Hand-over note: AC servo motor with holding brake and absolute encoder

I visited a builder of vertical lifting modules. He supplies one large appliance manufacturer, which reopens his prices every year. He needs 20,000 motors a year. This is a middle-priced product, and every saving that leaves function alone will be asked for.

**Duty**
- 400 W: 1.27 N m continuous at 3,000 rpm, 3.81 N m peak, top speed 6,000 rpm.
- His drive gives three-phase 200 V, 2.9 A continuous and 9.3 A peak. It has 24 V for the brake, and 5 V, RS-485 and a backup battery for the encoder.
- With the power off, the brake must hold at least rated torque. It holds a load; it doesn't stop one.
- Position, including the turn count, must survive a power cut.
- The belt pulley loads the shaft with 180 N radially, 15 mm ahead of the mounting face. Thrust is up to 90 N.

**Fit**
- 60 mm square flange, 50 h7 pilot 3 mm high, four M5 screws on a 70 mm circle, driven from the motor's side.
- Shaft 14 h6, ending 30 mm ahead of the mounting face, with a 5 x 5 x 20 key and an M4 thread in the end.
- The bay is 66 mm square and 165 mm deep behind the mounting face. Cable entries may stand 15 mm above one side of the body, flexible leads not counted.
- Mass no more than 2.1 kg.
- Short leads with screw-locked round plugs. A damaged lead must be changed on the bench without soldering.

**Surroundings**
- Air up to 40 °C, with dust and hose splash: IP65 for the body, IP54 at the shaft.

**Our side**
We are a small-motor works with our own winding and machining. Final assembly is by fitters at benches with hand tools and one arbor press, so nothing may depend on a robot's accuracy. The toolroom prefers tools that open in one straight line; a slide has to earn its place.

The designer's answer:

**What the lifting axis asks**

1. **Load cases.** 1.27 N m × 314 rad/s is 399 W. The pulley's 180 N acts 23.5 mm ahead of the front bearing's centre, and the bearings are 101 mm apart. The rear one therefore carries 180 × 23.5 / 101 = 42 N and the front one 222 N. The brake must hold 1.27 N m with weak springs and poor friction, since it carries a hanging load.

**Fitting motor, brake and encoder into one length**

2. **The brake goes between winding and rear bearing.** Behind the bearing it would be easier to reach, but its 24 mm would part the encoder from its support. Here the encoder's taper starts 7.5 mm behind the bearing. Resin covers the winding against lining dust. Flange 8, housing 102, shield rim 4 and encoder cover 33 add up to 147 mm, or 150 over the screw heads.

3. **The housing is a length of extrusion.** A die-cast tube with 1° of draft would lose 1.8 mm a side over 102 mm, and would need boring anyway. The 6063-T6 section has corner channels that give M5 heads a straight way in. Flange, shield and cover are short and full of pockets, so they are die cast in A380.

**Torque from 2.9 A**

4. **Twelve teeth, ten poles, wound as loose segments.** Each tooth carries 48 turns of 0.53 mm wire. Only about 0.9 mm is left between neighbouring coils, too little for a winding needle in a closed ring. The die therefore shears the sheets into twelve segments held by tabs. They stack as one ring, are snapped apart for winding, and close on the same faces.

5. **Turns follow from the drive.** With 46 turns I estimate 0.44 N m/A hot: 2.9 × 0.44 = 1.28 N m, which leaves almost nothing for iron losses and the drag of seal and bearings. With 48 it is 2.9 × 0.44 × 48 / 46 = 1.33 N m, and 9.3 × 0.46 = 4.3 N m before saturation. At 30.3 V per 1,000 rpm, 6,000 rpm gives 182 V, under the 200 V supply. Both constants need testing. Wire 0.6 mm thick over its enamel takes 48 × 0.6² = 17.3 mm² of the coil's 7.1 × 2.55 = 18.1 mm² on each side of a tooth, but the coil's slanting side cuts its outer layers short. Stacked squarely, they hold only 11 + 11 + 11 + 7 + 3 = 43 turns. Each layer must therefore nest in the one below, for 11 + 11 + 11 + 8 + 5 + 2 = 48, with none to spare.

6. **Cogging is halved out.** Twelve teeth and ten poles cog every 6°. Two magnet rows stand 3° apart. One sheet serves both rows, because the second is turned over. Skewed magnets would cost more.

7. **Heat leaves through a shrink fit.** Copper loss is 3 × 2.9² × 1.67 Ω = 42 W cold. The stack has 0.08 mm of interference in the housing. An 85 K rise loosens it by 11e-6 × 54 × 85 = 0.05 mm, so a set screw in a notch locks it as well.

**Keeping the shaft where it belongs**

8. **The front bearing locates, the rear one floats.** A 6202 is clamped by a plate with three screws. Two nested wave washers push the rear 6001 forward with 2 × 55 = 110 N. A 90 N thrust toward the rear leaves 20 N on the front bearing's seat; a forward pull runs through the shaft's collar to the seat floor.

9. **The C45 shaft is sized by its interfaces.** Peak torque gives about 15 MPa on the 11 mm circle beside the keyway. The key's side, less its chamfer, sees 3,810 / 5.42 / (2.24 × 17.5) = 18 MPa. Even with the first tripled by the keyway's notch, both stay far below C45's yield of about 340 MPa.

**Holding a load without power**

10. **Springs apply the brake and a coil releases it.** A permanent-magnet brake has less play, but adds magnets and needs its release current kept within a window. Six springs, each pressed 3.58 mm short, give 6 × 8.3 × 3.58 = 178 N. Two faces at 18.5 mm with a friction of 0.35 hold 178 × 2 × 0.0185 × 0.35 = 2.3 N m. Wear of 0.05 mm takes 6 × 8.3 × 0.05 = 2.5 N off the springs. If they are also 10% weak and friction is 0.25, 175.5 × 0.9 × 2 × 0.0185 × 0.25 = 1.46 N m is left. Springs of 154 N would leave 1.26 N m, just short.

11. **The gap is only 0.12 mm.** The coil is estimated to pull 350 N when hot and 10% under voltage. Its iron counts as another 0.083 mm of gap, so 0.05 mm of wear leaves 350 × (0.203 / 0.253)² = 225 N, against 193 N from springs 10% strong. Both pulls must be tested. Spacers are ground to suit each lot of discs and armatures, so fitters adjust nothing.

**Position, wires and water**

12. **The encoder is a bought multi-turn unit.** A thin steel tether stops its body from turning and gives way to runout. Slots in the tether allow 3° each way for commutation.

13. **Leads plug in.** Soldered leads would save sockets, but fail the service demand. Phases and brake have keyed plugs under the power cap; earth has a ring lug on its own screw. The encoder's cores loop once round it, so the cover can be lifted to reach the plug.

14. **Each joint has its own seal.** O-rings of 1.5 mm cord lie in 1.25 mm gaps, a squeeze of 17%. The caps stand on feet, which press 1 mm gaskets to 0.8 mm. A lip seal sits in the pilot.

**Making**
- Housing: sawn, bored in one chucking so that its seats share an axis, drilled, tapped, painted.
- Castings: 0.4 mm of stock on machined faces. Only the cover has a slide, for the encoder cap's pad.
- Stator sheets M270-35A and rotor sheets M400-50A: progressive dies, bonded stacks.
- Insulators and caps: PBT-GF30 V0, in moulds of two plain halves.
- Shaft: turned, milled, hardened under the seal, ground.
- Brake: body turned from S235; armature and plate blanked from DC01 and ground; hub sintered; disc moulded from bakelite-type lining, skimmed and broached; spacers turned from 11SMnPb30 and ground; springs coiled.
- Bearing plate DC01, balance rings brass, tether 301 stainless: all stamped.
- Gaskets die cut and grommets moulded, in HNBR.
- Bought: bearings, encoder, magnets, brake coil, seals, sockets, finished leads, hot-surface label.

**Assembly**
1. Wind the segments, close the ring, solder the board and phase socket, pot both ends.
2. Heat the housing and drop the stator in from behind. Tighten the set screw when cold.
3. Build the rotor and balance it. Press on the brake hub.
4. Release the built brake on 24 V and slide it on by hand, in the open, so that the disc finds its square.
5. Press on the rear bearing. Slip the shield over it and screw the brake to the shield.
6. Stand the shaft's tail on the press anvil and lower the housing over the rotor on guides. Press the front end on by the bearing's inner ring; the force runs down the shaft, past the brake.
7. Screw on the flange, fit the retaining ring, turn the motor over and tighten the shield.
8. Fit and align the encoder, plug in its lead, close the cover. Fit the power lead, cap, shaft seal and key. Stick on the hot-surface label.

Leads and encoder can be changed from outside the motor's core. A new brake means taking the motor apart.

**Check against the brief**
- 1.27 and 3.81 N m at the drive's currents: to be tested hot. At 2.9 A the estimated 1.33 N m leaves 0.06 N m, or 19 W, for iron losses and the drag of seal and bearings. These must be worked out first, as must saturation, which may take 11% of the peak at most; if they take more, the stack must grow into the bay's spare 15 mm. A trial coil must show that the 48 turns fit.
- 6,000 rpm: 18 V of headroom without load; torque there to be tested.
- Brake holding: 1.46 N m against 1.27 at worst with a disc worn by 0.05 mm, a reserve of 15%; to be tested, together with the coil's pull across the worn gap. The disc also has 0.6° of play each way on its hub.
- Position after a power cut: met by the battery-backed encoder.
- Shaft loads: 180 N bends the 15 mm journal with 180 × 23.5 / 331 = 13 MPa, and the retaining ring's groove with 180 × 18 / 287 = 11 MPa, or 45 with a notch factor of 4, against about 250 for C45 in rotating bending; 90 N stays 20 N under the preload, and if the washers are weak, the retaining ring and bearing plate still hold the shaft. Met; the brief sets no bearing life.
- Flange, pilot, shaft and M5 access: met, with a 60 mm flange, a 49.99 mm pilot, a 13.995 mm shaft, channels of 4.5 mm radius for 8.5 mm heads, and 25.5 mm of the shaft free for a hub.
- Bay: met, with a 60 mm body in 66, 150 mm length in 165, and entries 12 mm high of 15 allowed.
- Mass: about 1.75 kg estimated; to be weighed.
- Lead change without soldering: met. Both short leads end in round plugs with screw threads, as asked. Unplugging the encoder cuts off its battery, so the turn count may have to be set again.
- IP65 and IP54: to be tested.
- 40 °C air: to be tested. I expect the housing near 105 °C at full output. Encoder and winding temperatures must be worked out before release, against 115 °C for the encoder and 155 °C for the class F resin. No temperature sensor is fitted, so the drive must limit the load by current. Leads rated to 105 °C would have nothing in hand, so ours are rated to 125 °C. O-rings, gaskets, grommets and shaft seal are HNBR, since NBR hardens early above about 100 °C; both cost extra. Metal this hot burns at a touch, so the housing carries a hot-surface label behind the power cap, and the manual must tell the builder to guard the bay without shutting off its air.
- Bench assembly: hand tools and the press are enough, except that the shrink fit needs an oven, and brake and encoder need a bench supply while they are fitted.
- Tools that open in one line: met, but for the cover's slide and a side pin that forms the bore of the power lead's grommet. Whether the slide earns its place isn't shown: a pad carried forward to the cover's joint could do without it, and must be costed.
- Price and volume: not costed. 20,000 motors a year take 240,000 coils, so winding and bench hours must be worked out too.

Two trials hold up the motor's release: the brake's, because someone could be hurt, and the winding's, because without its 48 turns you wouldn't get your rated torque.

design.py (build123d, millimetres) builds the pieces and their assembly, and ends with product, the parts list, where each made piece names the folder of its shop programs. Part 1 of 2:

FILE: design.py
"""AC servo motor, 60 mm frame, 400 W, with holding brake and absolute encoder.

Round pieces are built along their own z. In the motor's frame z runs rearward
from the mounting face, and y points to the cable caps.
"""
from math import cos, radians, sin, tan

from build123d import *


# ---- Body
FRAME, BAND, LOBE_R, CHANNEL_R = 60, 40, 3, 4.5
HALF = FRAME / 2
FLANGE_T, EAR_T, EAR_R, HOUSING_L, RIM_T, COVER_L = 8, 6.5, 2.5, 102, 4, 33
SHIELD_Z = FLANGE_T + HOUSING_L
COVER_Z = SHIELD_Z + RIM_T
REAR_Z = COVER_Z + COVER_L
STOCK = 0.4  # on the machined faces of die castings
SHUT_OFF = 3  # lean of the notches' sides, along which a mould's halves close on each other
PILOT_D, PILOT_H = 49.99, 3  # 50 h7 pilot of the 60 mm servo flange
MOUNT_R, MOUNT_D = 35, 5.5  # four M5 on PCD 70
TIE_R, TIE_ANGLE, COVER_ANGLE = 31.5, 122.5, 57.5  # two pinwheels of M3 screws
M3_CLEAR, COVER_HOLE_D, TIE_THREAD, TIE_DRILL = 3.4, 3.5, 9.5, 11.5
POCKET_W, POCKET_DEPTH, RELIEF_R, RELIEF_DEPTH, WASHER_T = 7, 4, 3.2, 5.2, 1
DOWEL_R, DOWEL_ANGLE, DOWEL_OUT = 29.9, 247.5, 3  # 2 mm dowels clock the shields and the cover
DOWEL_TIGHT, DOWEL_FREE, DOWEL_DEPTH = 2, 2.2, 3.6  # H7 on an m6 pin, and a slip hole

# ---- Spigots and their O-rings
FRONT_BORE, REAR_BORE, SPIGOT_PLAY = 52.5, 54.5, 0.08
INNER_SPIGOT_H, OUTER_SPIGOT_H = 6, 5
CORD, GROOVE_W, GROOVE_MID = 1.5, 2, 2.8
FRONT_RING_D, REAR_RING_D = 50, 52

# ---- Bearings and shaft seal
FRONT_BEARING, REAR_BEARING = (15, 21.4, 35, 11), (12, 17.1, 28, 8)  # 6202, 6001: bore, inner ring, outside, width
FRONT_BEARING_Z, REAR_BEARING_Z = 3, 105.5
FRONT_BEARING_END = FRONT_BEARING_Z + FRONT_BEARING[3]
REAR_BEARING_END = REAR_BEARING_Z + REAR_BEARING[3]
SEAT_PLAY, JOURNAL_TIGHT = 0.01, 0.008  # H6 and k5
CLAMP_D, CLAMP_BORE, CLAMP_T, CLAMP_NIP = 51, 30.5, 1.5, 0.15  # the front bearing stands proud of its seat by the nip, so that the plate clamps it
CLAMP_R, CLAMP_ANGLES, CLAMP_THREAD, CLAMP_DRILL = 21.25, (0, 120, 240), 7.2, 8.4
BOSS_END = FRONT_BEARING_END - CLAMP_NIP
FLANGE_WEB_Z, RIB_T, BOSS_W = 3.5, 2, 5.8
SEAL_D, SEAL_W, SEAL_STOP_D = 26, 4, 23.6
SHAFT_CLIP = (14.3, 1.1, 1)  # DIN 471 15: groove, its width, ring
WAVE_GAP, WAVE_T = 1.4, 0.35  # two nested wave washers; their 110 N keep both bearings seated under the rated thrust of 90 N
SHIELD_WEB, SHIELD_HOLE_D = (3.6, 6.6), 18

# ---- Shaft
SHAFT_D, SHAFT_OUT = 13.995, 30  # 14 h6
SHOULDER_Z = -PILOT_H - 1.5  # stops a hub clear of the pilot and the seal
KEY_W, KEY_L, KEY_FLOOR, KEY_ANGLE = 5, 20, 4, 160
KEY_TIGHT = 0.02  # P9 keyways
END_THREAD, END_DRILL = 15, 18  # M4 in the tip
COLLAR_D, CORE_SEAT_D, NECK_D, HUB_SEAT_D, TAIL_NECK_D = 19, 16.06, 15.5, 14.016, 13.8  # the core's seat is knurled, the hub's ground to n5
TAPER_D, TAPER_Z, TAPER_L, TAIL_THREAD, TAIL_DRILL = 9, 121, 10, 8, 10  # 1:10 encoder taper with M3
TAIL_Z, TAIL_D = TAPER_Z + TAPER_L, TAPER_D - TAPER_L / 10

# ---- Stator of twelve segments: 0.50 N m/A cold, 30.3 V per 1,000 rpm, 1.67 ohms a phase
TEETH, FIRST_TOOTH, TURNS, WIRE = 12, 30, 48, 0.53
HALF_PITCH = 180 / TEETH
STATOR_D, STATOR_BORE, SHRINK = 54, 30, 0.08
STATOR_Z, STATOR_SHEET, STATOR_SHEETS, END_SHEETS = 23, 0.35, 128, 7
STACK_L = STATOR_SHEET * STATOR_SHEETS
STATOR_END = STATOR_Z + STACK_L
TOOTH_W, TIP_W, TIP_X, YOKE_X, SLOT_R = 4.2, 5.7, 15.9, 23.6, 0.4
TONGUE_R, TONGUE_H, TAB, HAIRLINE = 25.9, 0.4, 0.4, 0.02  # the joint between two segments, and the tab at its rim
NOTCH_W, NOTCH_R, NOTCH_ANGLE, SET_SCREW_Z = 3.1, 26.2, 90, 65.5  # a set screw in this notch clocks and locks the stack, hot or cold
SKIRT_T, SKIRT_L, SKIRT_TIGHT = 0.8, STATOR_SHEET * END_SHEETS - 0.15, 0.02  # liner and skirt overlap: 2.6 of creepage from wire to steel
LINER_T, LINER_GAP, SADDLE_H, SADDLE_R, INSULATOR_H, CHEEK_WS = 0.18, 0.2, 1, 0.8, 5, (7.6, 12)
COIL_X, COIL_BUILD = (16.2, 23.3), (1.6, 3.5)  # at the inner and the outer end; each is laid in layers on its loose segment
PIN_X, PIN_Y, PIN_D, PIN_L, PIN_DEPTH, PIN_TIGHT = 24.6, 2.4, 1, 6, 3.5, 0.01
WIRE_NOTCH_W, WIRE_NOTCH_H = 2.5, 1.3
POTTING_D, REAR_POTTING_D, POTTING_OVER = 52.2, 53, 1.7
BOARD_D, BOARD_BORE, BOARD_T, PIN_HOLE_D = 52.4, 31, 1.6, 1.2
BOARD_Z = STATOR_END + INSULATOR_H
BOARD_END = BOARD_Z + BOARD_T

# ---- Rotor: 10 poles in two rows, half a cogging period apart
POLES, ROW_SKEW = 10, 3
ROTOR_SHEET, ROTOR_SHEETS, CORE_D, CORE_BORE, RIB = 0.5, 90, 22.9, 16, 0.6
CORE_L = ROTOR_SHEET * ROTOR_SHEETS
CORE_KEY_W, CORE_KEY_PLAY, CORE_KEY_FLOOR, CORE_KEY_Z = 3, 0.06, 7.15, STATOR_Z - 0.4
MAGNET_MID, MAGNET_EDGE, MAGNET_ARC, ROTOR_D = 3, 1.8, 32.4, 29.2
MAGNET_END_PLAY = 0.3  # between a balance ring and the other row's ribs; rows are stacked to length within half a sheet, magnets ground to 0/-0.1
MAGNET_L = CORE_L / 2 - MAGNET_END_PLAY
BALANCE_D, BALANCE_T = 27, 2.5
COLLAR_END, CORE_SEAT_END = STATOR_Z - BALANCE_T, STATOR_Z + CORE_L + BALANCE_T + 0.5

# At 120 C and 21.6 V the coil pulls 350 N across the gap, 225 N across 0.17 with a worn disc, and still 180 N across 0.2, against 178 N of springs
BRAKE_D, BRAKE_L, BRAKE_BORE, BRAKE_PILOT_H, BRAKE_GAP = 53, 16, 19, 1, 0.12
BRAKE_Z = SHIELD_Z - INNER_SPIGOT_H - BRAKE_L
COIL_GROOVE, COIL_DEPTH = (15.5, 21), 11.8  # its floor keeps the coil clear of the fixing screws' tips
FIXING_R, FIXING_ANGLES = sum(COIL_GROOVE) / 2, (30, 150, 250)  # uneven, so that the brake fits the shield one way only
POST_R, POST_ANGLE, POST_THREAD, POST_DRILL, SPACER_D, SPACER_BORE = 23.75, 30, 5.3, 6.5, 5, 3.2
SPRINGS, SPRING_D, SPRING_WIRE, SPRING_COILS, SPRING_POCKET_D, SPRING_POCKET = 6, 3.6, 0.7, 12, 3.8, 12
SPRING_L, SPRING_FREE = SPRING_POCKET + BRAKE_GAP, 15.7
ARMATURE_T, DISC_T, PLATE_T, PLATE_BORE = 2.8, 2.5, 2.3, 23
DISC_D, LINING_BORE, DISC_RELIEF, DISC_PLAY = 41.6, 32, 0.2, 0.1  # only the rim rubs; the play on the hub is 0.6 degrees each way
ARMATURE_Z = BRAKE_Z - BRAKE_GAP - ARMATURE_T
DISC_Z = ARMATURE_Z - DISC_T
PLATE_Z = DISC_Z - PLATE_T
SPACER_L = BRAKE_Z - DISC_Z
LEAD_SLOT_W, LEAD_SLOT_DEPTH, LEAD_NOTCH_W = 6, 3.5, 8.6
HUB_Z, HUB_L, HUB_AF, HUB_R, HUB_BORE, HUB_LEAD_IN = 79.5, 7.5, 18, 4.2, 14, 0.8
DISC_AF, DISC_R = HUB_AF + DISC_PLAY, HUB_R + DISC_PLAY / 2  # the disc's square is broached, so that it floats on every hub
HUB_KEY_W, HUB_KEY_L, HUB_KEY_FLOOR = 3, 6, 5.2
HUB_KEY_Z = HUB_Z + HUB_L / 2

# ---- The power lead's two inner plugs stand in the housing's window, in sockets on the board and on the brake
CONTACT_PITCH, SOCKET_WALL, SOCKET_MOUTH_Y, PLUG_TOP_Y, PAD_Y = 3.5, 0.7, 26, 31.5, 17
PHASE_PLUG, PHASE_PLUG_Z = (10, 2.8, 11), 77.6
LEG_REACH, LEG_H, LEG_W, LEG_T = 2.5, 0.9, 0.8, 0.5  # the phase socket's legs
BRAKE_PLUG, BRAKE_PLUG_Z = (5.6, 2.2, 9.2), 82
PHASE_XS, BRAKE_XS = (CONTACT_PITCH, 0, -CONTACT_PITCH), (CONTACT_PITCH / 2, -CONTACT_PITCH / 2)  # U, V, W; plus, minus

# ---- Encoder and tether
ENCODER_D, ENCODER_L, ENCODER_BASE_L, ENCODER_HUB_L, ENCODER_SCREW_R = 35, 22.5, 9, 16, 14
TETHER_T, TETHER_R, TETHER_SWING, STANDOFF = 0.3, 21.5, 6, 1
LEAF_W, LEAF_X, LEAF_REACH, SLIT_W, TETHER_BORE, TETHER_EAR_W = 0.7, 19.3, 12.3, 1.2, 13, 8
TETHER_Z = COVER_Z + OUTER_SPIGOT_H
ENCODER_Z = TETHER_Z + TETHER_T + STANDOFF
SOCKET_Y, SOCKET_Z, SOCKET_PLUG = 20.5, 4.5, (9, 3.4, 7)

# ---- Cable caps; their y runs forward, their z up
GASKET_T, GASKET_SEATED, GASKET_WINDOW = 1, 0.8, (16, 23.5)
POWER_FOOT_D, ENCODER_FOOT_D, FOOT_PLAY = 4.6, 4, 0.4  # the caps stand on feet, which set the gaskets' squeeze
POWER_CAP_Z, POWER_CAP, POWER_WALL = 71.5, (31, 29, 11.2), 1.8
POWER_SLOPE = (5.2, 10, 5.5)  # run at the sides, run at the rear, drop
POWER_SCREW_X, POWER_SCREW_YS, POWER_SEAT, RECESS_R = 12.5, (8, -10), 2.2, 3.2
CAP_THREAD, CAP_DRILL = 3.7, 4.4  # blind, so that no water follows the screws
POWER_D, POWER_LEAD_H, GROMMET_W, GROMMET_NECK_R, GROMMET_LIP = 7, 4.6, 12.4, 4.5, 1.7
INNER_LIP_Y, GROMMET_TIGHT = 11.3, 0.3
POWER_COLLAR, COLLAR_Y, COLLAR_PLAY = (14, 2.5, 10), 8.6, 0.1  # moulded onto the lead, and trapped between four ribs of the cap
ANCHOR_RIB_T, ANCHOR_RIB_X = 1.2, 4.2
WINDOW, WINDOW_Z, WINDOW_R = (11.6, 8.6), 79.5, 1.6
EARTH_X, EARTH_Z, LUG_T = -4.4, 69.5, 0.8
HEAT_LABEL, HEAT_LABEL_Z = (28, 18, 0.1), 98  # on the housing, behind the power cap
ENCODER_CAP_Z, ENCODER_CAP_YS, ENCODER_CAP_W, ENCODER_CAP_H = 138, (6, -9), 23, 5.7
ENCODER_SCREW_X, ENCODER_SEAT, ENCODER_LEAD_D, ENCODER_LEAD_HOLE = 9.25, 2.7, 5.5, 6.5
PAD_H, PAD_W, PAD_THREAD, PAD_DRILL = 2.5, 23.6, 5.2, 6
ENCODER_CAP_CORES = [(6.3, -5, 4.6, 2.6), (6.4, 3.9, 3.2, 3)]  # x, y, length, depth
BUSH_D, BUSH_H = 9, 3.7  # the encoder lead's grommet
PLUG_WAY, COLLAR_SEAT, WAY_R = (10, 6.2), (11.6, 7.8, 2.7), 1.6  # the encoder's inner plug passes the way, and its lead's collar lies over it
CORE_WIRE_D, BRAKE_WIRE_D = 1.6, 1.2

# ---- Plugs: (ring, barrel, length, contacts), nose, heading, tilt from upright, roll
POWER_PLUG = ((25, 19.5, 56, 6), (-111.3, 51.3, 12.5), 29.5, 90, 25)
ENCODER_PLUG = ((18.5, 13, 46, 7), (26.9, 124.2, 4.1), 280, 31, 0)

MOTOR = Pos(0, 0, HALF) * Rot(90, 0, 0)
ROTOR = MOTOR * Rot(0, 0, KEY_ANGLE)
UP = (Align.CENTER, Align.CENTER, Align.MIN)


def polar(r, angle):
    return r * cos(radians(angle)), r * sin(radians(angle))


def circle_of(r, count, start=0):
    return [polar(r, start + 360 * k / count) for k in range(count)]


TIES, COVER_TIES = circle_of(TIE_R, 4, TIE_ANGLE), circle_of(TIE_R, 4, COVER_ANGLE)
MOUNTS, DOWEL = circle_of(MOUNT_R, 4, 45), polar(DOWEL_R, DOWEL_ANGLE)
POSTS, SPRING_SEATS = circle_of(POST_R, 3, POST_ANGLE), circle_of(POST_R, SPRINGS)
CLAMP_SCREWS, FIXINGS = [polar(CLAMP_R, a) for a in CLAMP_ANGLES], [polar(FIXING_R, a) for a in FIXING_ANGLES]
PHASE_PADS = [(x, PAD_Y) for x in PHASE_XS]
TETHER_POSTS, ENCODER_SCREWS = circle_of(TETHER_R, 2), circle_of(ENCODER_SCREW_R, 2, 90)
POWER_SCREWS = [(side * POWER_SCREW_X, y) for y in POWER_SCREW_YS for side in (-1, 1)]
ENCODER_CAP_SCREWS = circle_of(ENCODER_SCREW_X, 2)
TOOTH_ANGLES = [FIRST_TOOTH + 360 * k / TEETH for k in range(TEETH)]


def level(z):
    return Plane.XY.offset(z)


def top(y, z):
    """The seat of a cap, in the cap's own directions."""
    return Plane((0, y, z), x_dir=(1, 0, 0), z_dir=(0, 1, 0))


def section(*points):
    """Half section (r, z) of something round."""
    with BuildSketch(Plane.XZ) as sketch:
        Polygon(*points, align=None)
    return sketch.sketch


def bore_of(profile):
    return section((0, profile[0][1]), *profile, (0, profile[-1][1]))


def outside_of(profile, r=FRAME):
    return section((r, profile[0][1]), *profile, (r, profile[-1][1]))


def frame_outline():
    """The body's section: a square with a channel at each corner for the mounting screws."""
    with BuildSketch() as sketch:
        Rectangle(FRAME, BAND)
        Rectangle(BAND, FRAME)
        fillet(sketch.vertices().sort_by_distance((0, 0, 0))[4:], LOBE_R)
        fillet(sketch.vertices().sort_by_distance((0, 0, 0))[:4], CHANNEL_R)
    return sketch.sketch


def drafted_frame(z, height, angle):
    """The body's section as a die casts it, narrowing from the parting at z."""
    with BuildPart() as part:
        extrude(level(z) * frame_outline(), height)
        draft(part.faces().sort_by(Axis.Z)[1:-1], level(z), angle)
    return part.part


def u_slot(centre, width, heading, length=20):
    """A slot that is round about its centre and open toward the heading."""
    with BuildSketch() as sketch:
        with Locations(Pos(*centre) * Rot(0, 0, heading)):
            Circle(width / 2)
            Rectangle(length, width, align=(Align.MIN, Align.CENTER))
    return sketch.sketch


def corner_slot(centre, r, heading, length=10):
    """A recess of radius r about its centre, open toward the heading and to the left of it."""
    with BuildSketch() as sketch:
        Rectangle(length, length, align=Align.MIN)
        fillet(sketch.vertices().sort_by_distance((0, 0, 0))[0], r)
    return Pos(*centre) * Rot(0, 0, heading) * Pos(-r, -r) * sketch.sketch


def spigot(bore, ring_d, z, height):
    """Profile of a spigot that stands on z, from its root to its tip, with an O-ring groove."""
    r, way = (bore - SPIGOT_PLAY) / 2, 1 if height > 0 else -1
    near, far = z + way * (GROOVE_MID - GROOVE_W / 2), z + way * (GROOVE_MID + GROOVE_W / 2)
    return [(r, z), (r, near), (ring_d / 2, near), (ring_d / 2, far), (r, far), (r, z + height - way * 0.5), (r - 0.5, z + height)]


def mouth(r, z, way):
    """A 30 degree lead-in for an O-ring, from the face inward."""
    return [(r + 0.5, z), (r, z + way * 0.9)]


# ---- Turned profiles (r, z)
FRONT_SEAT_R, REAR_SEAT_R = (FRONT_BEARING[2] + SEAT_PLAY) / 2, (REAR_BEARING[2] + SEAT_PLAY) / 2
SEAL_END = SEAL_W - PILOT_H
FLANGE_FRONT = [(PILOT_D / 2 - 0.4, -PILOT_H), (PILOT_D / 2, 0.4 - PILOT_H), (PILOT_D / 2, 0)]
FLANGE_SPIGOT = spigot(FRONT_BORE, FRONT_RING_D, FLANGE_T, BOSS_END - FLANGE_T)
FLANGE_SEAL_BORE = [*mouth(SEAL_D / 2, -PILOT_H, 1), (SEAL_D / 2, SEAL_END), (SEAL_STOP_D / 2, SEAL_END), (SEAL_STOP_D / 2, FRONT_BEARING_Z)]
FLANGE_SEAT = [(FRONT_SEAT_R, FRONT_BEARING_Z), (FRONT_SEAT_R, BOSS_END - 0.5), (FRONT_SEAT_R + 0.5, BOSS_END)]
STATOR_SEAT = (STATOR_Z - FLANGE_T, STATOR_END - FLANGE_T + 1)
HOUSING_BORE = [*mouth(FRONT_BORE / 2, 0, 1), (FRONT_BORE / 2, STATOR_SEAT[0]), (STATOR_D / 2, STATOR_SEAT[0]), (STATOR_D / 2, STATOR_SEAT[1]),
                (REAR_BORE / 2, STATOR_SEAT[1] + 1), *mouth(REAR_BORE / 2, HOUSING_L, -1)[::-1]]
SHIELD_END, SHIELD_FLOOR = RIM_T + OUTER_SPIGOT_H, REAR_BEARING_END + WAVE_GAP - SHIELD_Z
SHIELD_INNER = spigot(REAR_BORE, REAR_RING_D, 0, -INNER_SPIGOT_H)
SHIELD_OUTER = spigot(REAR_BORE, REAR_RING_D, RIM_T, OUTER_SPIGOT_H)
SHIELD_BORE = [(REAR_SEAT_R + 0.5, -INNER_SPIGOT_H), (REAR_SEAT_R, 0.5 - INNER_SPIGOT_H), (REAR_SEAT_R, SHIELD_FLOOR), (SHIELD_HOLE_D / 2, SHIELD_FLOOR), (SHIELD_HOLE_D / 2, SHIELD_END)]
COVER_BORE = [*mouth(REAR_BORE / 2, 0, 1), (REAR_BORE / 2, OUTER_SPIGOT_H + 0.5), (REAR_BORE / 2 - 1, OUTER_SPIGOT_H + 1.5)]
FRONT_JOURNAL_R, REAR_JOURNAL_R = (FRONT_BEARING[0] + JOURNAL_TIGHT) / 2, (REAR_BEARING[0] + JOURNAL_TIGHT) / 2
HUB_SEAT_END, JOURNAL_END = HUB_Z + HUB_L, REAR_BEARING_END + 0.8
BRAKE_PILOT_R = (REAR_BEARING[2] - 0.03) / 2


def shaft_profile(stock=0):
    """From tip to tail; stock is left on the seats that are ground."""
    tip, seal, hub, rear = SHAFT_D / 2 + stock, FRONT_JOURNAL_R + stock, HUB_SEAT_D / 2 + stock, REAR_JOURNAL_R + stock
    core, taper = CORE_SEAT_D / 2, TAPER_D / 2 + stock
    return [(tip - 0.5, -SHAFT_OUT), (tip, 0.5 - SHAFT_OUT), (tip, SHOULDER_Z), (seal - 0.15, SHOULDER_Z), (seal, SHOULDER_Z + 0.6), (seal, FRONT_BEARING_END),
            (COLLAR_D / 2, FRONT_BEARING_END), (COLLAR_D / 2, COLLAR_END), (core, COLLAR_END), (core, CORE_SEAT_END),
            (NECK_D / 2, CORE_SEAT_END + 1), (NECK_D / 2, HUB_Z), (hub, HUB_Z), (hub, HUB_SEAT_END), (TAIL_NECK_D / 2, HUB_SEAT_END + 1),
            (TAIL_NECK_D / 2, REAR_BEARING_Z), (rear, REAR_BEARING_Z), (rear, REAR_BEARING_END), (rear - 0.4, JOURNAL_END),
            (taper, JOURNAL_END), (taper, TAPER_Z), (TAIL_D / 2 + stock, TAIL_Z)]


# ---- Frame
def cored_ring(z, depth, inner, outer, bosses):
    """The pockets between a shield's bearing boss and its spigot, parted by screw bosses at these angles and a rib between each two"""
    ribs = [a + (b - a) % 360 / 2 for a, b in zip(bosses, bosses[1:] + bosses[:1])]
    with BuildPart() as part:
        with BuildSketch(level(z)) as pockets:
            Circle(outer)
            Circle(inner, mode=Mode.SUBTRACT)
            for angles, width in ((bosses, BOSS_W), (ribs, RIB_T)):
                with Locations(*[Rot(0, 0, angle) for angle in angles]):
                    Rectangle(outer + 1, width, align=(Align.MIN, Align.CENTER), mode=Mode.SUBTRACT)
            fillet(pockets.vertices(), 1.4)
        extrude(amount=depth, taper=3)
        fillet(part.edges().group_by(Axis.Z)[-1 if depth > 0 else 0], 0.7)
    return part.part


def flange_casting():
    tip, pilot = BOSS_END + STOCK, -PILOT_H - STOCK
    with BuildPart() as part:
        with BuildSketch(level(EAR_T)):
            RectangleRounded(FRAME, FRAME, EAR_R)
        extrude(amount=-EAR_T - STOCK, taper=1.9)
        fillet(part.edges().group_by(Axis.Z)[0], 1.6)
        add(drafted_frame(EAR_T, FLANGE_T - EAR_T + STOCK, 3.5))
        revolve(bore_of([(25.3, pilot), (25.5, 0), (26.8, FLANGE_T), (26.5, tip)]), Axis.Z)
        add(cored_ring(tip, FLANGE_WEB_Z - tip, 20.4, 23.9, CLAMP_ANGLES), mode=Mode.SUBTRACT)
        revolve(bore_of([(12.7, pilot), (12.3, SEAL_END - STOCK), (11.5, SEAL_END - STOCK), (11.3, 2), (11.5, FRONT_BEARING_Z + STOCK),
                         (16.1, FRONT_BEARING_Z + STOCK), (16.6, FRONT_BEARING_Z + 1), (17.2, tip)]), Axis.Z, mode=Mode.SUBTRACT)
        for k, tie in enumerate(TIES):
            extrude(level(POCKET_DEPTH) * u_slot(tie, POCKET_W - 0.4, 90 + 90 * k, 6), -POCKET_DEPTH - 1, taper=-4.5, mode=Mode.SUBTRACT)
    return part.part


def make_front_flange():
    with BuildPart() as part:
        add(flange_casting())
        revolve(outside_of([(0, -PILOT_H - 1), (0, -PILOT_H), *FLANGE_FRONT]), Axis.Z, mode=Mode.SUBTRACT)
        revolve(outside_of([*FLANGE_SPIGOT, (0, BOSS_END), (0, BOSS_END + 1)]), Axis.Z, mode=Mode.SUBTRACT)
        revolve(bore_of(FLANGE_SEAL_BORE + FLANGE_SEAT), Axis.Z, mode=Mode.SUBTRACT)
        with Locations(level(BOSS_END)):
            with Locations(*CLAMP_SCREWS):
                Hole(3 / 2, CLAMP_THREAD)
                Hole(2.5 / 2, CLAMP_DRILL)
        with Locations(level(FLANGE_T)):
            with Locations(*MOUNTS):
                Hole(MOUNT_D / 2)
            with Locations(*TIES):
                Hole(M3_CLEAR / 2)
            with Locations(DOWEL):
                Hole(DOWEL_FREE / 2, DOWEL_DEPTH)
    return part.part


def make_bearing_plate():
    """Clamps the front bearing's outer ring to the floor of its seat"""
    with BuildPart() as part:
        Cylinder(CLAMP_D / 2, CLAMP_T, align=UP)
        Hole(CLAMP_BORE / 2)
        with Locations(*CLAMP_SCREWS):
            Hole(M3_CLEAR / 2)
    return part.part


def make_housing():
    with BuildPart() as part:
        extrude(frame_outline(), HOUSING_L)
        revolve(bore_of(HOUSING_BORE), Axis.Z, mode=Mode.SUBTRACT)
        with Locations(*TIES):
            Hole(3 / 2, TIE_THREAD)
            Hole(2.5 / 2, TIE_DRILL)
        with Locations(DOWEL):
            Hole(DOWEL_TIGHT / 2, DOWEL_DEPTH)
        with Locations(level(HOUSING_L)):
            with Locations(*TIES, *COVER_TIES):
                Hole(3 / 2, TIE_THREAD)
                Hole(2.5 / 2, TIE_DRILL)
            with Locations(DOWEL):
                Hole(DOWEL_FREE / 2, DOWEL_DEPTH)
        with Locations(top(HALF, POWER_CAP_Z - FLANGE_T)):
            with Locations(*POWER_SCREWS):
                Hole(2.5 / 2, CAP_THREAD)
                Hole(2.05 / 2, CAP_DRILL)
        # Window for the inner plugs, and holes for the earth screw and the stator's set screw
        with BuildSketch(top(HALF, WINDOW_Z - FLANGE_T)):
            RectangleRounded(*WINDOW, WINDOW_R)
            with Locations((EARTH_X, WINDOW_Z - EARTH_Z), (0, WINDOW_Z - SET_SCREW_Z)):
                Circle(3 / 2)
        extrude(amount=-6, mode=Mode.SUBTRACT)
    return part.part


def shield_casting():
    inner, outer = -INNER_SPIGOT_H - STOCK, SHIELD_END + STOCK
    with BuildPart() as part:
        add(drafted_frame(-STOCK, RIM_T + 2 * STOCK, 2.2))
        revolve(bore_of([(27.5, inner), (27.75, -STOCK), (27.75, RIM_T + STOCK), (27.5, outer)]), Axis.Z)
        add(cored_ring(inner, SHIELD_WEB[0] - inner, 16.8, 24.2, FIXING_ANGLES), mode=Mode.SUBTRACT)
        # Recess for the encoder, with two bosses for its tether
        revolve(bore_of([(23.2, SHIELD_WEB[1]), (23.95, SHIELD_WEB[1] + 0.7), (24.2, outer)]), Axis.Z, mode=Mode.SUBTRACT)
        with BuildSketch(level(SHIELD_WEB[1])):
            for k, post in enumerate(TETHER_POSTS):
                add(u_slot(post, 6.4, 180 * k, 3.8))
        extrude(amount=outer - SHIELD_WEB[1], taper=5)
        revolve(bore_of([(13.75, inner), (13.2, SHIELD_FLOOR - STOCK), (8.7, SHIELD_FLOOR - STOCK), (8.4, SHIELD_WEB[1])]), Axis.Z, mode=Mode.SUBTRACT)
    return part.part


def make_rear_shield():
    with BuildPart() as part:
        add(shield_casting())
        revolve(outside_of([*SHIELD_INNER, (0, -INNER_SPIGOT_H), (0, -INNER_SPIGOT_H - 1)]), Axis.Z, mode=Mode.SUBTRACT)
        revolve(outside_of([*SHIELD_OUTER, (0, SHIELD_END), (0, SHIELD_END + 1)]), Axis.Z, mode=Mode.SUBTRACT)
        revolve(bore_of(SHIELD_BORE), Axis.Z, mode=Mode.SUBTRACT)
        with Locations(*TIES, *COVER_TIES, *FIXINGS):
            Hole(M3_CLEAR / 2)
        with Locations(DOWEL):
            Hole(DOWEL_TIGHT / 2)
        with Locations(*TETHER_POSTS):
            Hole(3 / 2)
    return part.part


def cover_hull():
    with BuildPart() as part:
        add(drafted_frame(-STOCK, COVER_L + STOCK, 0.85))
        fillet(part.edges().group_by(Axis.Z)[-1], 0.6)
    return part.part


def cover_reliefs():
    """Room for the heads of the rear shield's screws."""
    with BuildPart() as part:
        for k, tie in enumerate(TIES):
            extrude(level(RELIEF_DEPTH) * corner_slot(tie, RELIEF_R - 0.2, 90 + 90 * k, 7.5), -RELIEF_DEPTH - STOCK, taper=-SHUT_OFF)
    return part.part


def cover_casting():
    pad_front = ENCODER_CAP_Z - COVER_Z - ENCODER_CAP_YS[0]
    with BuildPart() as part:
        add(cover_hull())
        with BuildSketch(level(COVER_L)):
            with Locations((0, HALF + PAD_H)):
                Trapezoid(PAD_W + 4.8, 3.8, 58, align=(Align.CENTER, Align.MAX))
        extrude(amount=pad_front - COVER_L - 1)
        with Locations(Pos(0, HALF + PAD_H, pad_front) * Rot(5, 0, 0)):
            Box(FRAME, 2 * (PAD_H + 1.5), 3, align=(Align.CENTER, Align.CENTER, Align.MAX), mode=Mode.SUBTRACT)
        add(cover_hull())
        revolve(bore_of([(27, -STOCK), (26.1, COVER_L - 4), (24.6, COVER_L - 2.5)]), Axis.Z, mode=Mode.SUBTRACT)
        add(cover_reliefs(), mode=Mode.SUBTRACT)
        # The lobes without a screw are cored from the reliefs
        with Locations(*[(*xy, RELIEF_DEPTH) for xy in circle_of(TIE_R - 0.7, 4, TIE_ANGLE - 0.7)]):
            Cone(2.1, 1.5, 12, align=UP, mode=Mode.SUBTRACT)
    return part.part


def make_encoder_cover():
    with BuildPart() as part:
        add(cover_casting())
        split(bisect_by=Plane.XY, keep=Keep.TOP)
        revolve(bore_of(COVER_BORE), Axis.Z, mode=Mode.SUBTRACT)
        with Locations(*COVER_TIES):
            Hole(COVER_HOLE_D / 2)
        with Locations(DOWEL):
            Hole(DOWEL_FREE / 2, DOWEL_DEPTH)
        pad = top(HALF + PAD_H, ENCODER_CAP_Z - COVER_Z)
        for width, length, depth in ((*PLUG_WAY, 10), COLLAR_SEAT):
            with BuildSketch(pad):
                RectangleRounded(width, length, WAY_R)
            extrude(amount=-depth, mode=Mode.SUBTRACT)
        with Locations(pad):
            with Locations(*ENCODER_CAP_SCREWS):
                Hole(2 / 2, PAD_THREAD)
                Hole(1.6 / 2, PAD_DRILL)
    return part.part


# ---- Cable caps
def roofed(wall):
    """The power cap's outside, or with a wall the room in it: upright skirts, then slopes at the sides and the rear."""
    (w, l, h), (side, rear, drop) = POWER_CAP, POWER_SLOPE
    rows = [(0, wall, wall, wall), (h - drop - wall / 2, wall + 0.1, wall + 0.1, wall + 0.1), (h - wall, side + wall / 2, wall + 0.2, rear + wall / 4)]
    with BuildPart() as part:
        for z, at_side, at_front, at_rear in rows:
            with BuildSketch(level(z)):
                with Locations((0, (at_rear - at_front) / 2)):
                    Rectangle(w - 2 * at_side, l - at_front - at_rear)
        loft(ruled=True)
    return part.part


def power_cap_room():
    with BuildPart() as part:
        with BuildSketch() as plan:
            Rectangle(2 * (POWER_SCREW_X - RECESS_R - POWER_WALL), 40)
            with Locations((0, sum(POWER_SCREW_YS) / 2)):
                Rectangle(40, POWER_SCREW_YS[0] - POWER_SCREW_YS[1] - 2 * (RECESS_R + POWER_WALL))
            fillet(plan.vertices().sort_by_distance((0, 0, 0))[:4], 1.5)
        extrude(amount=POWER_CAP[2], taper=1)
        add(roofed(POWER_WALL), mode=Mode.INTERSECT)
        fillet(part.edges().filter_by_position(Axis.Z, 0.1, POWER_CAP[2]), 0.7)
    return part.part


def screw_recess(outline, seat):
    with BuildPart() as part:
        extrude(level(seat) * outline, POWER_CAP[2], taper=-1)
        fillet(part.edges().group_by(Axis.Z)[0], 0.55)
    return part.part


def cap_foot(d):
    with BuildPart() as part:
        Cone(d / 2 - 0.05, d / 2, GASKET_SEATED, align=(Align.CENTER, Align.CENTER, Align.MAX))
    return part.part


def arch(r, foot):
    """The D shape round the power lead: a round top on sides that spread to the foot."""
    spread = r / cos(radians(SHUT_OFF)) + (POWER_LEAD_H - foot) * tan(radians(SHUT_OFF))
    with BuildSketch(Plane.XZ) as sketch:
        with BuildLine():
            crown = CenterArc((0, POWER_LEAD_H), r, SHUT_OFF, 180 - 2 * SHUT_OFF)
            Polyline(crown @ 1, (-spread, foot), (spread, foot), crown @ 0)
        make_face()
    return sketch.sketch


def make_power_cap():
    with BuildPart() as part:
        add(roofed(0))
        add(power_cap_room(), mode=Mode.SUBTRACT)
        # Ribs before and behind the lead's collar take pull and push; the walls beside it take twist
        with BuildSketch(level(POWER_CAP[2] - POWER_WALL)):
            with Locations((0, COLLAR_Y)):
                with GridLocations(2 * ANCHOR_RIB_X + 4, POWER_COLLAR[1] + 2 * COLLAR_PLAY + ANCHOR_RIB_T, 2, 2):
                    RectangleRounded(4, ANCHOR_RIB_T, 0.3)
        extrude(amount=POWER_WALL - POWER_CAP[2], taper=0.6)
        extrude(Pos(0, POWER_CAP[1] / 2) * arch(GROMMET_NECK_R, 0), 3, both=True, mode=Mode.SUBTRACT)
        left_front, right_front, left_rear, right_rear = POWER_SCREWS
        for recess in (u_slot(left_front, 2 * RECESS_R, 180, 5), u_slot(right_front, 2 * RECESS_R, 0, 5),
                       corner_slot(left_rear, RECESS_R, 180), corner_slot(right_rear, RECESS_R, 270)):
            add(screw_recess(recess, POWER_SEAT), mode=Mode.SUBTRACT)
        with Locations(*POWER_SCREWS):
            add(cap_foot(POWER_FOOT_D))
            Hole(2.8 / 2)
    return part.part


def make_power_grommet():
    face = POWER_CAP[1] / 2
    with BuildPart() as part:
        extrude(Pos(0, face - 1) * arch(GROMMET_NECK_R + GROMMET_TIGHT, 0), 1, both=True)
        for y, thick, high, r in ((face, GROMMET_LIP, 10.6, 3), (INNER_LIP_Y, 1.2, 9.3, 2)):
            with BuildSketch(Plane.XZ.offset(-y)) as lip:
                Rectangle(GROMMET_W, high, align=(Align.CENTER, Align.MIN))
                fillet(lip.vertices().group_by(Axis.Y)[-1], r)
            extrude(amount=-thick)
        with Locations(Plane.XZ * Pos(0, POWER_LEAD_H)):
            Hole(POWER_D / 2, FRAME)
    return part.part


def make_power_gasket():
    with BuildPart() as part:
        with BuildSketch():
            RectangleRounded(POWER_CAP[0], POWER_CAP[1], 0.5)
            with Locations((0, -0.75)):
                RectangleRounded(*GASKET_WINDOW, 2, mode=Mode.SUBTRACT)
            for x, y in POWER_SCREWS:
                add(u_slot((x, y), POWER_FOOT_D + FOOT_PLAY, 180 * (x < 0)), mode=Mode.SUBTRACT)
        extrude(amount=GASKET_T)
    return part.part


def make_power_relief_ring():
    """The collar on the power lead; it stands on the housing"""
    with BuildPart() as part:
        Box(*POWER_COLLAR, align=UP)
        fillet(part.edges().filter_by(Axis.Y), 1.2)
        with Locations(Plane.XZ * Pos(0, GASKET_SEATED + POWER_LEAD_H)):
            Hole(POWER_D / 2)
    return part.part


def make_encoder_relief_ring():
    """The collar on the encoder lead; it lies between its seat and the cap"""
    width, length, depth = (size - 2 * COLLAR_PLAY for size in COLLAR_SEAT)
    with BuildPart() as part:
        with BuildSketch():
            RectangleRounded(width, length, WAY_R)
            Circle(ENCODER_LEAD_D / 2, mode=Mode.SUBTRACT)
        extrude(amount=-depth)
    return part.part


def make_encoder_cap():
    (nose, tail), h = ENCODER_CAP_YS, ENCODER_CAP_H
    with BuildPart() as part:
        with BuildSketch():
            with Locations((0, (nose + tail) / 2)):
                Rectangle(ENCODER_CAP_W, nose - tail)
        extrude(amount=h, taper=1)
        with BuildSketch(Plane.YZ):
            Polygon((tail, 1.7), (-3, h), (tail, h), align=None)
            Polygon((nose, h - 1.2), (nose, h), (nose - 1.2, h), align=None)
        extrude(amount=ENCODER_CAP_W, both=True, mode=Mode.SUBTRACT)
        for x, y in ENCODER_CAP_SCREWS:
            add(screw_recess(u_slot((x, y), 5.6, 180 * (x < 0), 4), ENCODER_SEAT), mode=Mode.SUBTRACT)
        with Locations(*ENCODER_CAP_SCREWS):
            add(cap_foot(ENCODER_FOOT_D))
            Hole(2.3 / 2)
        Hole(ENCODER_LEAD_HOLE / 2)
        Cone(BUSH_D / 2, BUSH_D / 2 - 0.4, BUSH_H, align=UP, mode=Mode.SUBTRACT)
        # Cored from below, where it would sink
        for x, y, w, depth in ENCODER_CAP_CORES:
            with BuildPart(mode=Mode.SUBTRACT) as pockets:
                with BuildSketch():
                    with Locations((x, y), (-x, y)):
                        SlotOverall(w, 1.8)
                extrude(amount=depth, taper=2)
                fillet(pockets.edges().group_by(Axis.Z)[-1], 0.6)
    return part.part


def make_encoder_grommet():
    with BuildPart() as part:
        Cone(BUSH_D / 2 + GROMMET_TIGHT, BUSH_D / 2 + GROMMET_TIGHT - 0.3, BUSH_H - 0.7, align=UP)
        Hole(ENCODER_LEAD_D / 2)
    return part.part


def make_encoder_gasket():
    nose, tail = ENCODER_CAP_YS
    with BuildPart() as part:
        with BuildSketch():
            with Locations((0, (nose + tail) / 2)):
                RectangleRounded(ENCODER_CAP_W, nose - tail, 0.5)
            Circle(ENCODER_LEAD_D / 2, mode=Mode.SUBTRACT)
            for x, y in ENCODER_CAP_SCREWS:
                add(u_slot((x, y), ENCODER_FOOT_D + FOOT_PLAY, 180 * (x < 0)), mode=Mode.SUBTRACT)
        extrude(amount=GASKET_T)
    return part.part


# ---- Stator
def slot_outline(mouth_x, recess=0):
    """The slot between the tooth on x and the next. A recess widens it all round, and takes the tips off the teeth."""
    flank, yoke = TOOTH_W / 2 - recess, YOKE_X + recess
    tip = [(mouth_x, flank)] if recess else [(mouth_x, TIP_W / 2), (TIP_X, TIP_W / 2), (TIP_X, flank)]
    side = [*tip, (yoke, flank)]
    other = [tuple(Vector(x, -y).rotate(Axis.Z, 2 * HALF_PITCH))[:2] for x, y in side]
    with BuildSketch() as sketch:
        Polygon(*side, (yoke, yoke * tan(radians(HALF_PITCH))), *other[::-1], align=None)
        fillet([sketch.vertices().sort_by_distance(p)[0] for p in side[2 - bool(recess):] + other[2 - bool(recess):]], SLOT_R)
    return sketch.sketch


def joint_line(aside=0):
    """Where two segments meet: from the slot out to the tab, with a tongue that locates one on the other."""
    line = [(YOKE_X, 0), (TONGUE_R - TONGUE_H, 0), (TONGUE_R, TONGUE_H), (TONGUE_R + TONGUE_H, 0), (STATOR_D / 2 - TAB, 0)]
    return [tuple(Vector(r, across + aside).rotate(Axis.Z, HALF_PITCH))[:2] for r, across in line]


def make_stator_lamination(recess=0):
    """Twelve segments, sheared apart in the die but for a tab at the rim, so that they stack and bond as one ring.

    The stack is snapped into its segments for winding, and these close again on the same faces.
    Each cut has no width, and is drawn as a hairline
    """
    with BuildPart() as part:
        with BuildSketch():
            Circle((STATOR_D + SHRINK) / 2)
            Circle(STATOR_BORE / 2, mode=Mode.SUBTRACT)
            slot = slot_outline(STATOR_BORE / 2 - 1.5, recess)
            with PolarLocations(0, TEETH):
                add(slot, mode=Mode.SUBTRACT)
                Polygon(*joint_line(-HAIRLINE / 2), *joint_line(HAIRLINE / 2)[::-1], align=None, mode=Mode.SUBTRACT)
            with Locations((NOTCH_R, 0)):
                RectangleRounded(NOTCH_W, NOTCH_W, 0.2, align=(Align.MIN, Align.CENTER), mode=Mode.SUBTRACT)
        extrude(amount=STATOR_SHEET)
    return part.part


def make_stator_end_lamination():
    """The sheets at both ends of the stack leave room for the insulators' skirts."""
    return make_stator_lamination(SKIRT_T)


def winding_room(inset):
    """One coil's half of a slot, less an inset."""
    near, far, flank = TIP_X + inset, YOKE_X - inset, TOOTH_W / 2 + inset
    slope, back = tan(radians(HALF_PITCH)), (LINER_GAP + inset) / cos(radians(HALF_PITCH))
    with BuildSketch() as sketch:
        Polygon((near, flank), (far, flank), (far, far * slope - back), (near, near * slope - back), align=None)
        fillet(sketch.vertices(), SLOT_R - inset)
    return sketch.sketch


def make_slot_liner():
    """Lies on one side of a tooth, over the skirts of both insulators; after winding its flap is folded over the coil, and parts the phases."""
    with BuildPart() as part:
        with BuildSketch():
            add(winding_room(0))
            add(winding_room(LINER_T), mode=Mode.SUBTRACT)
            with Locations((TIP_X + 0.6, TIP_W / 2)):
                Rectangle(0.1, 2, align=Align.MIN, mode=Mode.SUBTRACT)
        extrude(amount=STACK_L)
    return part.part


def make_tooth_insulator():
    """A saddle between two cheeks. Its skirts plug into the slots, and grip the tooth between them."""
    nose = STATOR_BORE / 2 + 0.1
    with BuildPart() as part:
        with BuildSketch(Plane.YZ.offset(COIL_X[0] - 0.5)) as saddle:
            Rectangle(TOOTH_W + 2 * LINER_T, SADDLE_H, align=(Align.CENTER, Align.MIN))
            fillet(saddle.vertices().group_by(Axis.Y)[-1], SADDLE_R)
        extrude(amount=COIL_X[1] - COIL_X[0] + 1)
        with BuildSketch():
            Circle(POTTING_D / 2 - 0.1)
            with Locations((COIL_X[1], 0)):
                Rectangle(5, CHEEK_WS[1], align=(Align.MIN, Align.CENTER), mode=Mode.INTERSECT)
            with Locations((nose, 0)):
                Rectangle(COIL_X[0] - nose, CHEEK_WS[0], align=(Align.MIN, Align.CENTER))
        extrude(amount=INSULATOR_H, taper=0.6)
        grip, flank, back = TOOTH_W / 2 - SKIRT_T - SKIRT_TIGHT, TOOTH_W / 2, YOKE_X + SKIRT_T
        with BuildSketch() as skirts:
            Polygon((nose, grip), (back, grip), (back, CHEEK_WS[1] / 2), (YOKE_X, CHEEK_WS[1] / 2), (YOKE_X, flank), (TIP_X, flank),
                    (TIP_X, CHEEK_WS[0] / 2), (nose, CHEEK_WS[0] / 2), align=None)
            fillet([skirts.vertices().sort_by_distance(p)[0] for p in ((back, grip), (YOKE_X, flank), (TIP_X, flank))], SLOT_R)
            mirror(about=Plane.XZ)
        extrude(amount=-SKIRT_L)
        with BuildSketch(level(INSULATOR_H - WIRE_NOTCH_H)):
            with Locations((PIN_X, PIN_Y), (PIN_X, -PIN_Y)):
                Rectangle(4, WIRE_NOTCH_W)
        extrude(amount=WIRE_NOTCH_H, taper=-2, mode=Mode.SUBTRACT)
        with Locations((PIN_X, PIN_Y, INSULATOR_H), (PIN_X, -PIN_Y, INSULATOR_H)):
            Hole((PIN_D - PIN_TIGHT) / 2, PIN_DEPTH)
    return part.part


def make_coil():
    w, l = TOOTH_W + 2 * LINER_T, STACK_L + 2 * SADDLE_H
    with BuildPart() as part:
        for x, build in zip(COIL_X, COIL_BUILD):
            with BuildSketch(Plane.YZ.offset(x)):
                RectangleRounded(w + 2 * build, l + 2 * build, SADDLE_R + build)
        loft(ruled=True)
        with BuildSketch(Plane.YZ):
            RectangleRounded(w, l, SADDLE_R)
        extrude(amount=HALF, mode=Mode.SUBTRACT)
        # Both ends run out through the insulator's notches, and go twice round their pins
        floor = STACK_L / 2 + INSULATOR_H - WIRE_NOTCH_H
        with BuildSketch(Plane.YZ.offset(COIL_X[1] - 0.3)):
            with Locations((PIN_Y, floor + 0.35), (-PIN_Y, floor + 0.35)):
                Circle(WIRE / 2)
        extrude(amount=PIN_X - COIL_X[1])
        with Locations((PIN_X, PIN_Y, floor), (PIN_X, -PIN_Y, floor)):
            Cylinder(PIN_D / 2 + WIRE, 2 * WIRE, align=UP)
            Cylinder(PIN_D / 2 + 0.02, 2 * WIRE, align=UP, mode=Mode.SUBTRACT)
    return part.part


def make_potting(diameter=POTTING_D, height=INSULATOR_H):
    """The resin round one end of the winding. It also fills the slots, and in front the hollows left for pins and wire ends"""
    coil, insulator = make_coil(), make_tooth_insulator()
    with BuildPart() as tooth:
        add(insulator)
        with Locations((PIN_X, PIN_Y), (PIN_X, -PIN_Y)):
            Cylinder(0.6 * PIN_D, INSULATOR_H - PIN_DEPTH + PIN_L, align=UP)
    with BuildPart() as part:
        Cylinder(diameter / 2, height, align=UP)
        Hole(STATOR_BORE / 2)
        with PolarLocations(0, TEETH):
            add(tooth.part, mode=Mode.SUBTRACT)
            add(Pos(0, 0, -STACK_L / 2) * coil, mode=Mode.SUBTRACT)
    return part.part


def make_rear_potting():
    """The same resin at the rear, poured after soldering: it buries the board and all its joints, and the foot of the socket."""
    resin, socket = make_potting(REAR_POTTING_D, BOARD_END + POTTING_OVER - STATOR_END), make_phase_socket()
    board = tube(BOARD_D, BOARD_BORE, BOARD_T)
    with BuildPart() as part:
        add(resin)
        add(Pos(0, 0, INSULATOR_H) * board, mode=Mode.SUBTRACT)
        add(Pos(0, 0, BOARD_END - STATOR_END) * socket, mode=Mode.SUBTRACT)
    return part.part

def pin_places():
    """Start and end of each coil."""
    return [Rot(0, 0, angle) * Pos(PIN_X, y) for angle in TOOTH_ANGLES for y in (-PIN_Y, PIN_Y)]


def make_connection_board():
    with BuildPart() as part:
        with BuildSketch():
            Circle(BOARD_D / 2)
            Circle(BOARD_BORE / 2, mode=Mode.SUBTRACT)
            with Locations(*pin_places(), *PHASE_PADS):
                Circle(PIN_HOLE_D / 2, mode=Mode.SUBTRACT)
        extrude(amount=BOARD_T)
    return part.part


# ---- Rotor
def keyway_plane(floor, z):
    return Plane((floor, 0, z), x_dir=(0, 0, 1), z_dir=(1, 0, 0))


def make_shaft():
    groove_d, groove_w, _ = SHAFT_CLIP
    with BuildPart() as part:
        revolve(bore_of(shaft_profile()), Axis.Z)
        revolve(outside_of([(groove_d / 2, FRONT_BEARING_Z - groove_w), (groove_d / 2, FRONT_BEARING_Z)]), Axis.Z, mode=Mode.SUBTRACT)
        extrude(keyway_plane(KEY_FLOOR, KEY_L - SHAFT_OUT) * u_slot((-KEY_W / 2, 0), KEY_W - KEY_TIGHT, 180, KEY_L), KEY_W, mode=Mode.SUBTRACT)
        with BuildSketch(keyway_plane(HUB_KEY_FLOOR, HUB_KEY_Z)):
            SlotOverall(HUB_KEY_L - KEY_TIGHT, HUB_KEY_W - KEY_TIGHT)
        extrude(amount=HUB_KEY_W, mode=Mode.SUBTRACT)
        extrude(keyway_plane(CORE_KEY_FLOOR, CORE_KEY_Z) * u_slot((0, 0), CORE_KEY_W, 0, HUB_Z + 1 - CORE_KEY_Z), CORE_KEY_W, mode=Mode.SUBTRACT)
        with Locations(Plane((0, 0, -SHAFT_OUT), z_dir=(0, 0, -1))):
            CounterSinkHole(4 / 2, 2.5, END_THREAD, 60)
            Hole(3.3 / 2, END_DRILL)
        with Locations(level(TAIL_Z)):
            CounterSinkHole(3 / 2, 2, TAIL_THREAD, 60)
            Hole(2.5 / 2, TAIL_DRILL)
    return part.part


def make_rotor_lamination():
    """Its key lies half the rows' skew off a pole: the second row is the same stack, turned over."""
    with BuildPart() as part:
        with BuildSketch():
            Circle(CORE_D / 2)
            with PolarLocations(CORE_D / 2, POLES, 180 / POLES + ROW_SKEW / 2):
                RectangleRounded(2 * RIB, RIB, 0.2)
            Circle(CORE_BORE / 2, mode=Mode.SUBTRACT)
            with Locations((CORE_KEY_FLOOR + 0.1, 0)):
                RectangleRounded(2, CORE_KEY_W - CORE_KEY_PLAY, 0.25, align=(Align.MIN, Align.CENTER))
        extrude(amount=ROTOR_SHEET)
    return part.part


def make_magnet():
    r, half = CORE_D / 2, MAGNET_ARC / 2
    with BuildPart() as part:
        with BuildSketch():
            with BuildLine():
                seat = CenterArc((0, 0), r, -half, MAGNET_ARC)
                crown = ThreePointArc(polar(r + MAGNET_EDGE, -half), (r + MAGNET_MID, 0), polar(r + MAGNET_EDGE, half))
                Line(seat @ 0, crown @ 0)
                Line(seat @ 1, crown @ 1)
            make_face()
        extrude(amount=MAGNET_L)
    return part.part


def tube(outside, bore, length, edge=0):
    with BuildPart() as part:
        Cylinder(outside / 2, length, align=UP)
        Hole(bore / 2)
        if edge:
            chamfer(part.edges().filter_by(GeomType.CIRCLE), edge)
    return part.part


def make_balance_ring():
    return tube(BALANCE_D, CORE_BORE, BALANCE_T)


# ---- Brake
def make_brake_body():
    r = BRAKE_D / 2
    with BuildPart() as part:
        revolve(section((BRAKE_BORE / 2, 0), (r - 0.3, 0), (r, 0.3), (r, BRAKE_L - 0.3), (r - 0.3, BRAKE_L), (BRAKE_PILOT_R, BRAKE_L),
                        (BRAKE_PILOT_R, BRAKE_L + BRAKE_PILOT_H - 0.3), (BRAKE_PILOT_R - 0.3, BRAKE_L + BRAKE_PILOT_H),
                        (BRAKE_BORE / 2, BRAKE_L + BRAKE_PILOT_H)), Axis.Z)
        with BuildSketch():
            Circle(COIL_GROOVE[1])
            Circle(COIL_GROOVE[0], mode=Mode.SUBTRACT)
        extrude(amount=COIL_DEPTH, mode=Mode.SUBTRACT)
        with Locations((0, POST_R)):
            Box(LEAD_SLOT_W, 10, LEAD_SLOT_DEPTH, align=UP, mode=Mode.SUBTRACT)
        with Locations(*POSTS):
            Hole(3 / 2, POST_THREAD)
            Hole(2.5 / 2, POST_DRILL)
        with Locations(*FIXINGS):
            Hole(3 / 2)
        with Locations(*SPRING_SEATS):
            Hole(SPRING_POCKET_D / 2, SPRING_POCKET)
    return part.part


def brake_ring():
    """The outline that armature and brake plate share, notched for the coil's socket."""
    with BuildSketch() as sketch:
        Circle(BRAKE_D / 2)
        Circle(PLATE_BORE / 2, mode=Mode.SUBTRACT)
        with Locations((0, COIL_GROOVE[1])):
            RectangleRounded(LEAD_NOTCH_W, 10, 1.5, align=(Align.CENTER, Align.MIN), mode=Mode.SUBTRACT)
    return sketch.sketch


def make_armature():
    with BuildPart() as part:
        with BuildSketch():
            add(brake_ring())
            for k, root in enumerate(circle_of(POST_R - 0.4, 3, POST_ANGLE)):
                add(u_slot(root, SPACER_D + 0.25, POST_ANGLE + 120 * k), mode=Mode.SUBTRACT)
        extrude(amount=ARMATURE_T)
    return part.part


def make_brake_plate():
    with BuildPart() as part:
        extrude(brake_ring(), PLATE_T)
        with Locations(*POSTS):
            Hole(M3_CLEAR / 2)
    return part.part


def make_brake_spacer():
    return tube(SPACER_D, SPACER_BORE, SPACER_L)


def make_brake_spring():
    return tube(SPRING_D, SPRING_D - 2 * SPRING_WIRE, SPRING_L)


def make_friction_disc(stock=0):
    inner, outer, web = LINING_BORE / 2, DISC_D / 2, DISC_T - DISC_RELIEF
    rim = inner + 1.5 * stock
    with BuildPart() as part:
        revolve(section((0, DISC_RELIEF), (inner - 1.5 * DISC_RELIEF, DISC_RELIEF), (rim, -stock), (outer, -stock), (outer, DISC_T + stock),
                        (rim, DISC_T + stock), (inner - 1.5 * DISC_RELIEF, web), (0, web)), Axis.Z)
        with BuildSketch():
            RectangleRounded(DISC_AF - 2 * stock, DISC_AF - 2 * stock, DISC_R - stock, rotation=45)
        extrude(amount=DISC_T, mode=Mode.SUBTRACT)
        chamfer(part.edges(Select.NEW).filter_by(Plane.XY), 0.3 + stock)
    return part.part


def hub_outline(bore):
    with BuildSketch() as sketch:
        RectangleRounded(HUB_AF, HUB_AF, HUB_R, rotation=45)
        Circle(bore / 2, mode=Mode.SUBTRACT)
        Rectangle(HUB_KEY_FLOOR + HUB_KEY_W + 0.2, HUB_KEY_W + 0.04, align=(Align.MIN, Align.CENTER), mode=Mode.SUBTRACT)
    return sketch.sketch


def make_brake_hub(bore=HUB_BORE):
    with BuildPart() as part:
        extrude(hub_outline(bore), HUB_L)
        # Lead-ins for the shaft, and all round for the friction disc; each ends in a flat for the punch
        revolve(bore_of([(HUB_BORE / 2 + 0.5, 0), (HUB_BORE / 2 + 0.15, 0.3)]), Axis.Z, mode=Mode.SUBTRACT)
        with BuildPart(mode=Mode.INTERSECT):
            Cylinder(HUB_AF, HUB_L - HUB_LEAD_IN, align=UP)
            with BuildSketch(level(HUB_L - HUB_LEAD_IN)):
                RectangleRounded(HUB_AF - 0.3, HUB_AF - 0.3, HUB_R - 0.15, rotation=45)
            extrude(amount=HUB_LEAD_IN, taper=40)
    return part.part


# ---- Encoder
def make_encoder_tether():
    """A cross coupling cut in one sheet. A stiff middle plate hangs on four leaves from the shield, and the encoder on four more from the plate.

    It takes 120 N/mm one way and 80 the other, and 1,260 N m/rad against turning. The slots in its ears set the commutation angle.
    """
    x, y = LEAF_X - LEAF_W / 2, ENCODER_SCREW_R - LEAF_W / 2
    with BuildPart() as part:
        with BuildSketch() as plate:
            RectangleRounded(2 * (x + LEAF_W), 2 * (y + LEAF_W), 1.5)
            with GridLocations(2 * x - SLIT_W, 0, 2, 1):
                SlotOverall(2 * LEAF_REACH, SLIT_W, rotation=90, mode=Mode.SUBTRACT)
            with GridLocations(0, 2 * y - SLIT_W, 1, 2):
                SlotOverall(2 * LEAF_REACH, SLIT_W, mode=Mode.SUBTRACT)
            with Locations(*ENCODER_SCREWS):
                Circle(2.5 + SLIT_W, mode=Mode.SUBTRACT)
                Rectangle(2 * (3.5 + SLIT_W), LEAF_W)
                Circle(2.5)
                Circle(2.2 / 2, mode=Mode.SUBTRACT)
            with GridLocations(2 * x + 5.5, 0, 2, 1):
                RectangleRounded(5.5, TETHER_EAR_W, 0.3)
            with Locations(*TETHER_POSTS):
                SlotCenterToCenter(2 * TETHER_R * sin(radians(TETHER_SWING / 2)), M3_CLEAR, rotation=90, mode=Mode.SUBTRACT)
            Circle(TETHER_BORE / 2, mode=Mode.SUBTRACT)
            roots = [(x + LEAF_W, TETHER_EAR_W / 2), (2.5, y), (2.5, y + LEAF_W), (2.5 + SLIT_W, y - SLIT_W)]
            fillet([plate.vertices().sort_by_distance((i * u, j * v))[0] for u, v in roots for i in (-1, 1) for j in (-1, 1)], 0.5)
        extrude(amount=TETHER_T)
    return part.part


def make_encoder_base():
    w, t, l = SOCKET_PLUG
    with BuildPart() as part:
        Cylinder(ENCODER_D / 2, ENCODER_BASE_L, align=UP)
        Hole(12.1 / 2)
        with Locations(*[(*xy, ENCODER_BASE_L) for xy in circle_of(15.2, 3, 90)]):
            Cylinder(1.2, 3.5, align=UP)
        with Locations((0, SOCKET_Y - 1, SOCKET_Z - 1.5)):
            Box(w + 2, t + 4, 5.5, align=UP)
        with Locations((0, SOCKET_Y, SOCKET_Z)):
            add(make_inner_plug(-0.04), mode=Mode.SUBTRACT)
        # It stands on two pads, so that the tether can flex both ways
        with Locations(level(-STANDOFF)):
            with Locations(*ENCODER_SCREWS):
                Cylinder(2.5, STANDOFF, align=UP)
                Hole(2 / 2, 5)
    return part.part


def make_encoder_board():
    with BuildPart() as part:
        add(tube(ENCODER_D - 2, 13, 1.2))
        with Locations((0, 0, 1.2)):
            with PolarLocations(11.5, 4, 45):
                Box(5, 5, 1.2, align=UP)
    return part.part


def make_encoder_can():
    with BuildPart() as part:
        Cylinder(ENCODER_D / 2, ENCODER_L - ENCODER_BASE_L, align=UP)
        fillet(part.edges().sort_by(Axis.Z)[-1], 1.5)
        offset(amount=-0.7, openings=part.faces().sort_by(Axis.Z)[0])
        Hole(8 / 2)
    return part.part


def make_encoder_hub():
    """Hollow shaft with the glass code disc."""
    with BuildPart() as part:
        revolve(section((TAPER_D / 2, 0), (6, 0), (6, 9.5), (13.5, 9.5), (13.5, 10.5), (6, 10.5), (6, ENCODER_HUB_L), (M3_CLEAR / 2, ENCODER_HUB_L),
                        (M3_CLEAR / 2, TAPER_L + 1), (TAIL_D / 2 - 0.05, TAPER_L + 1)), Axis.Z)
    return part.part


def make_inner_plug(grip=0):
    w, t, l = SOCKET_PLUG
    with BuildPart() as part:
        Box(w + grip, t, l, align=UP)
        with Locations((0, t / 2)):
            Box(2, 1, l, align=UP)  # key
    return part.part
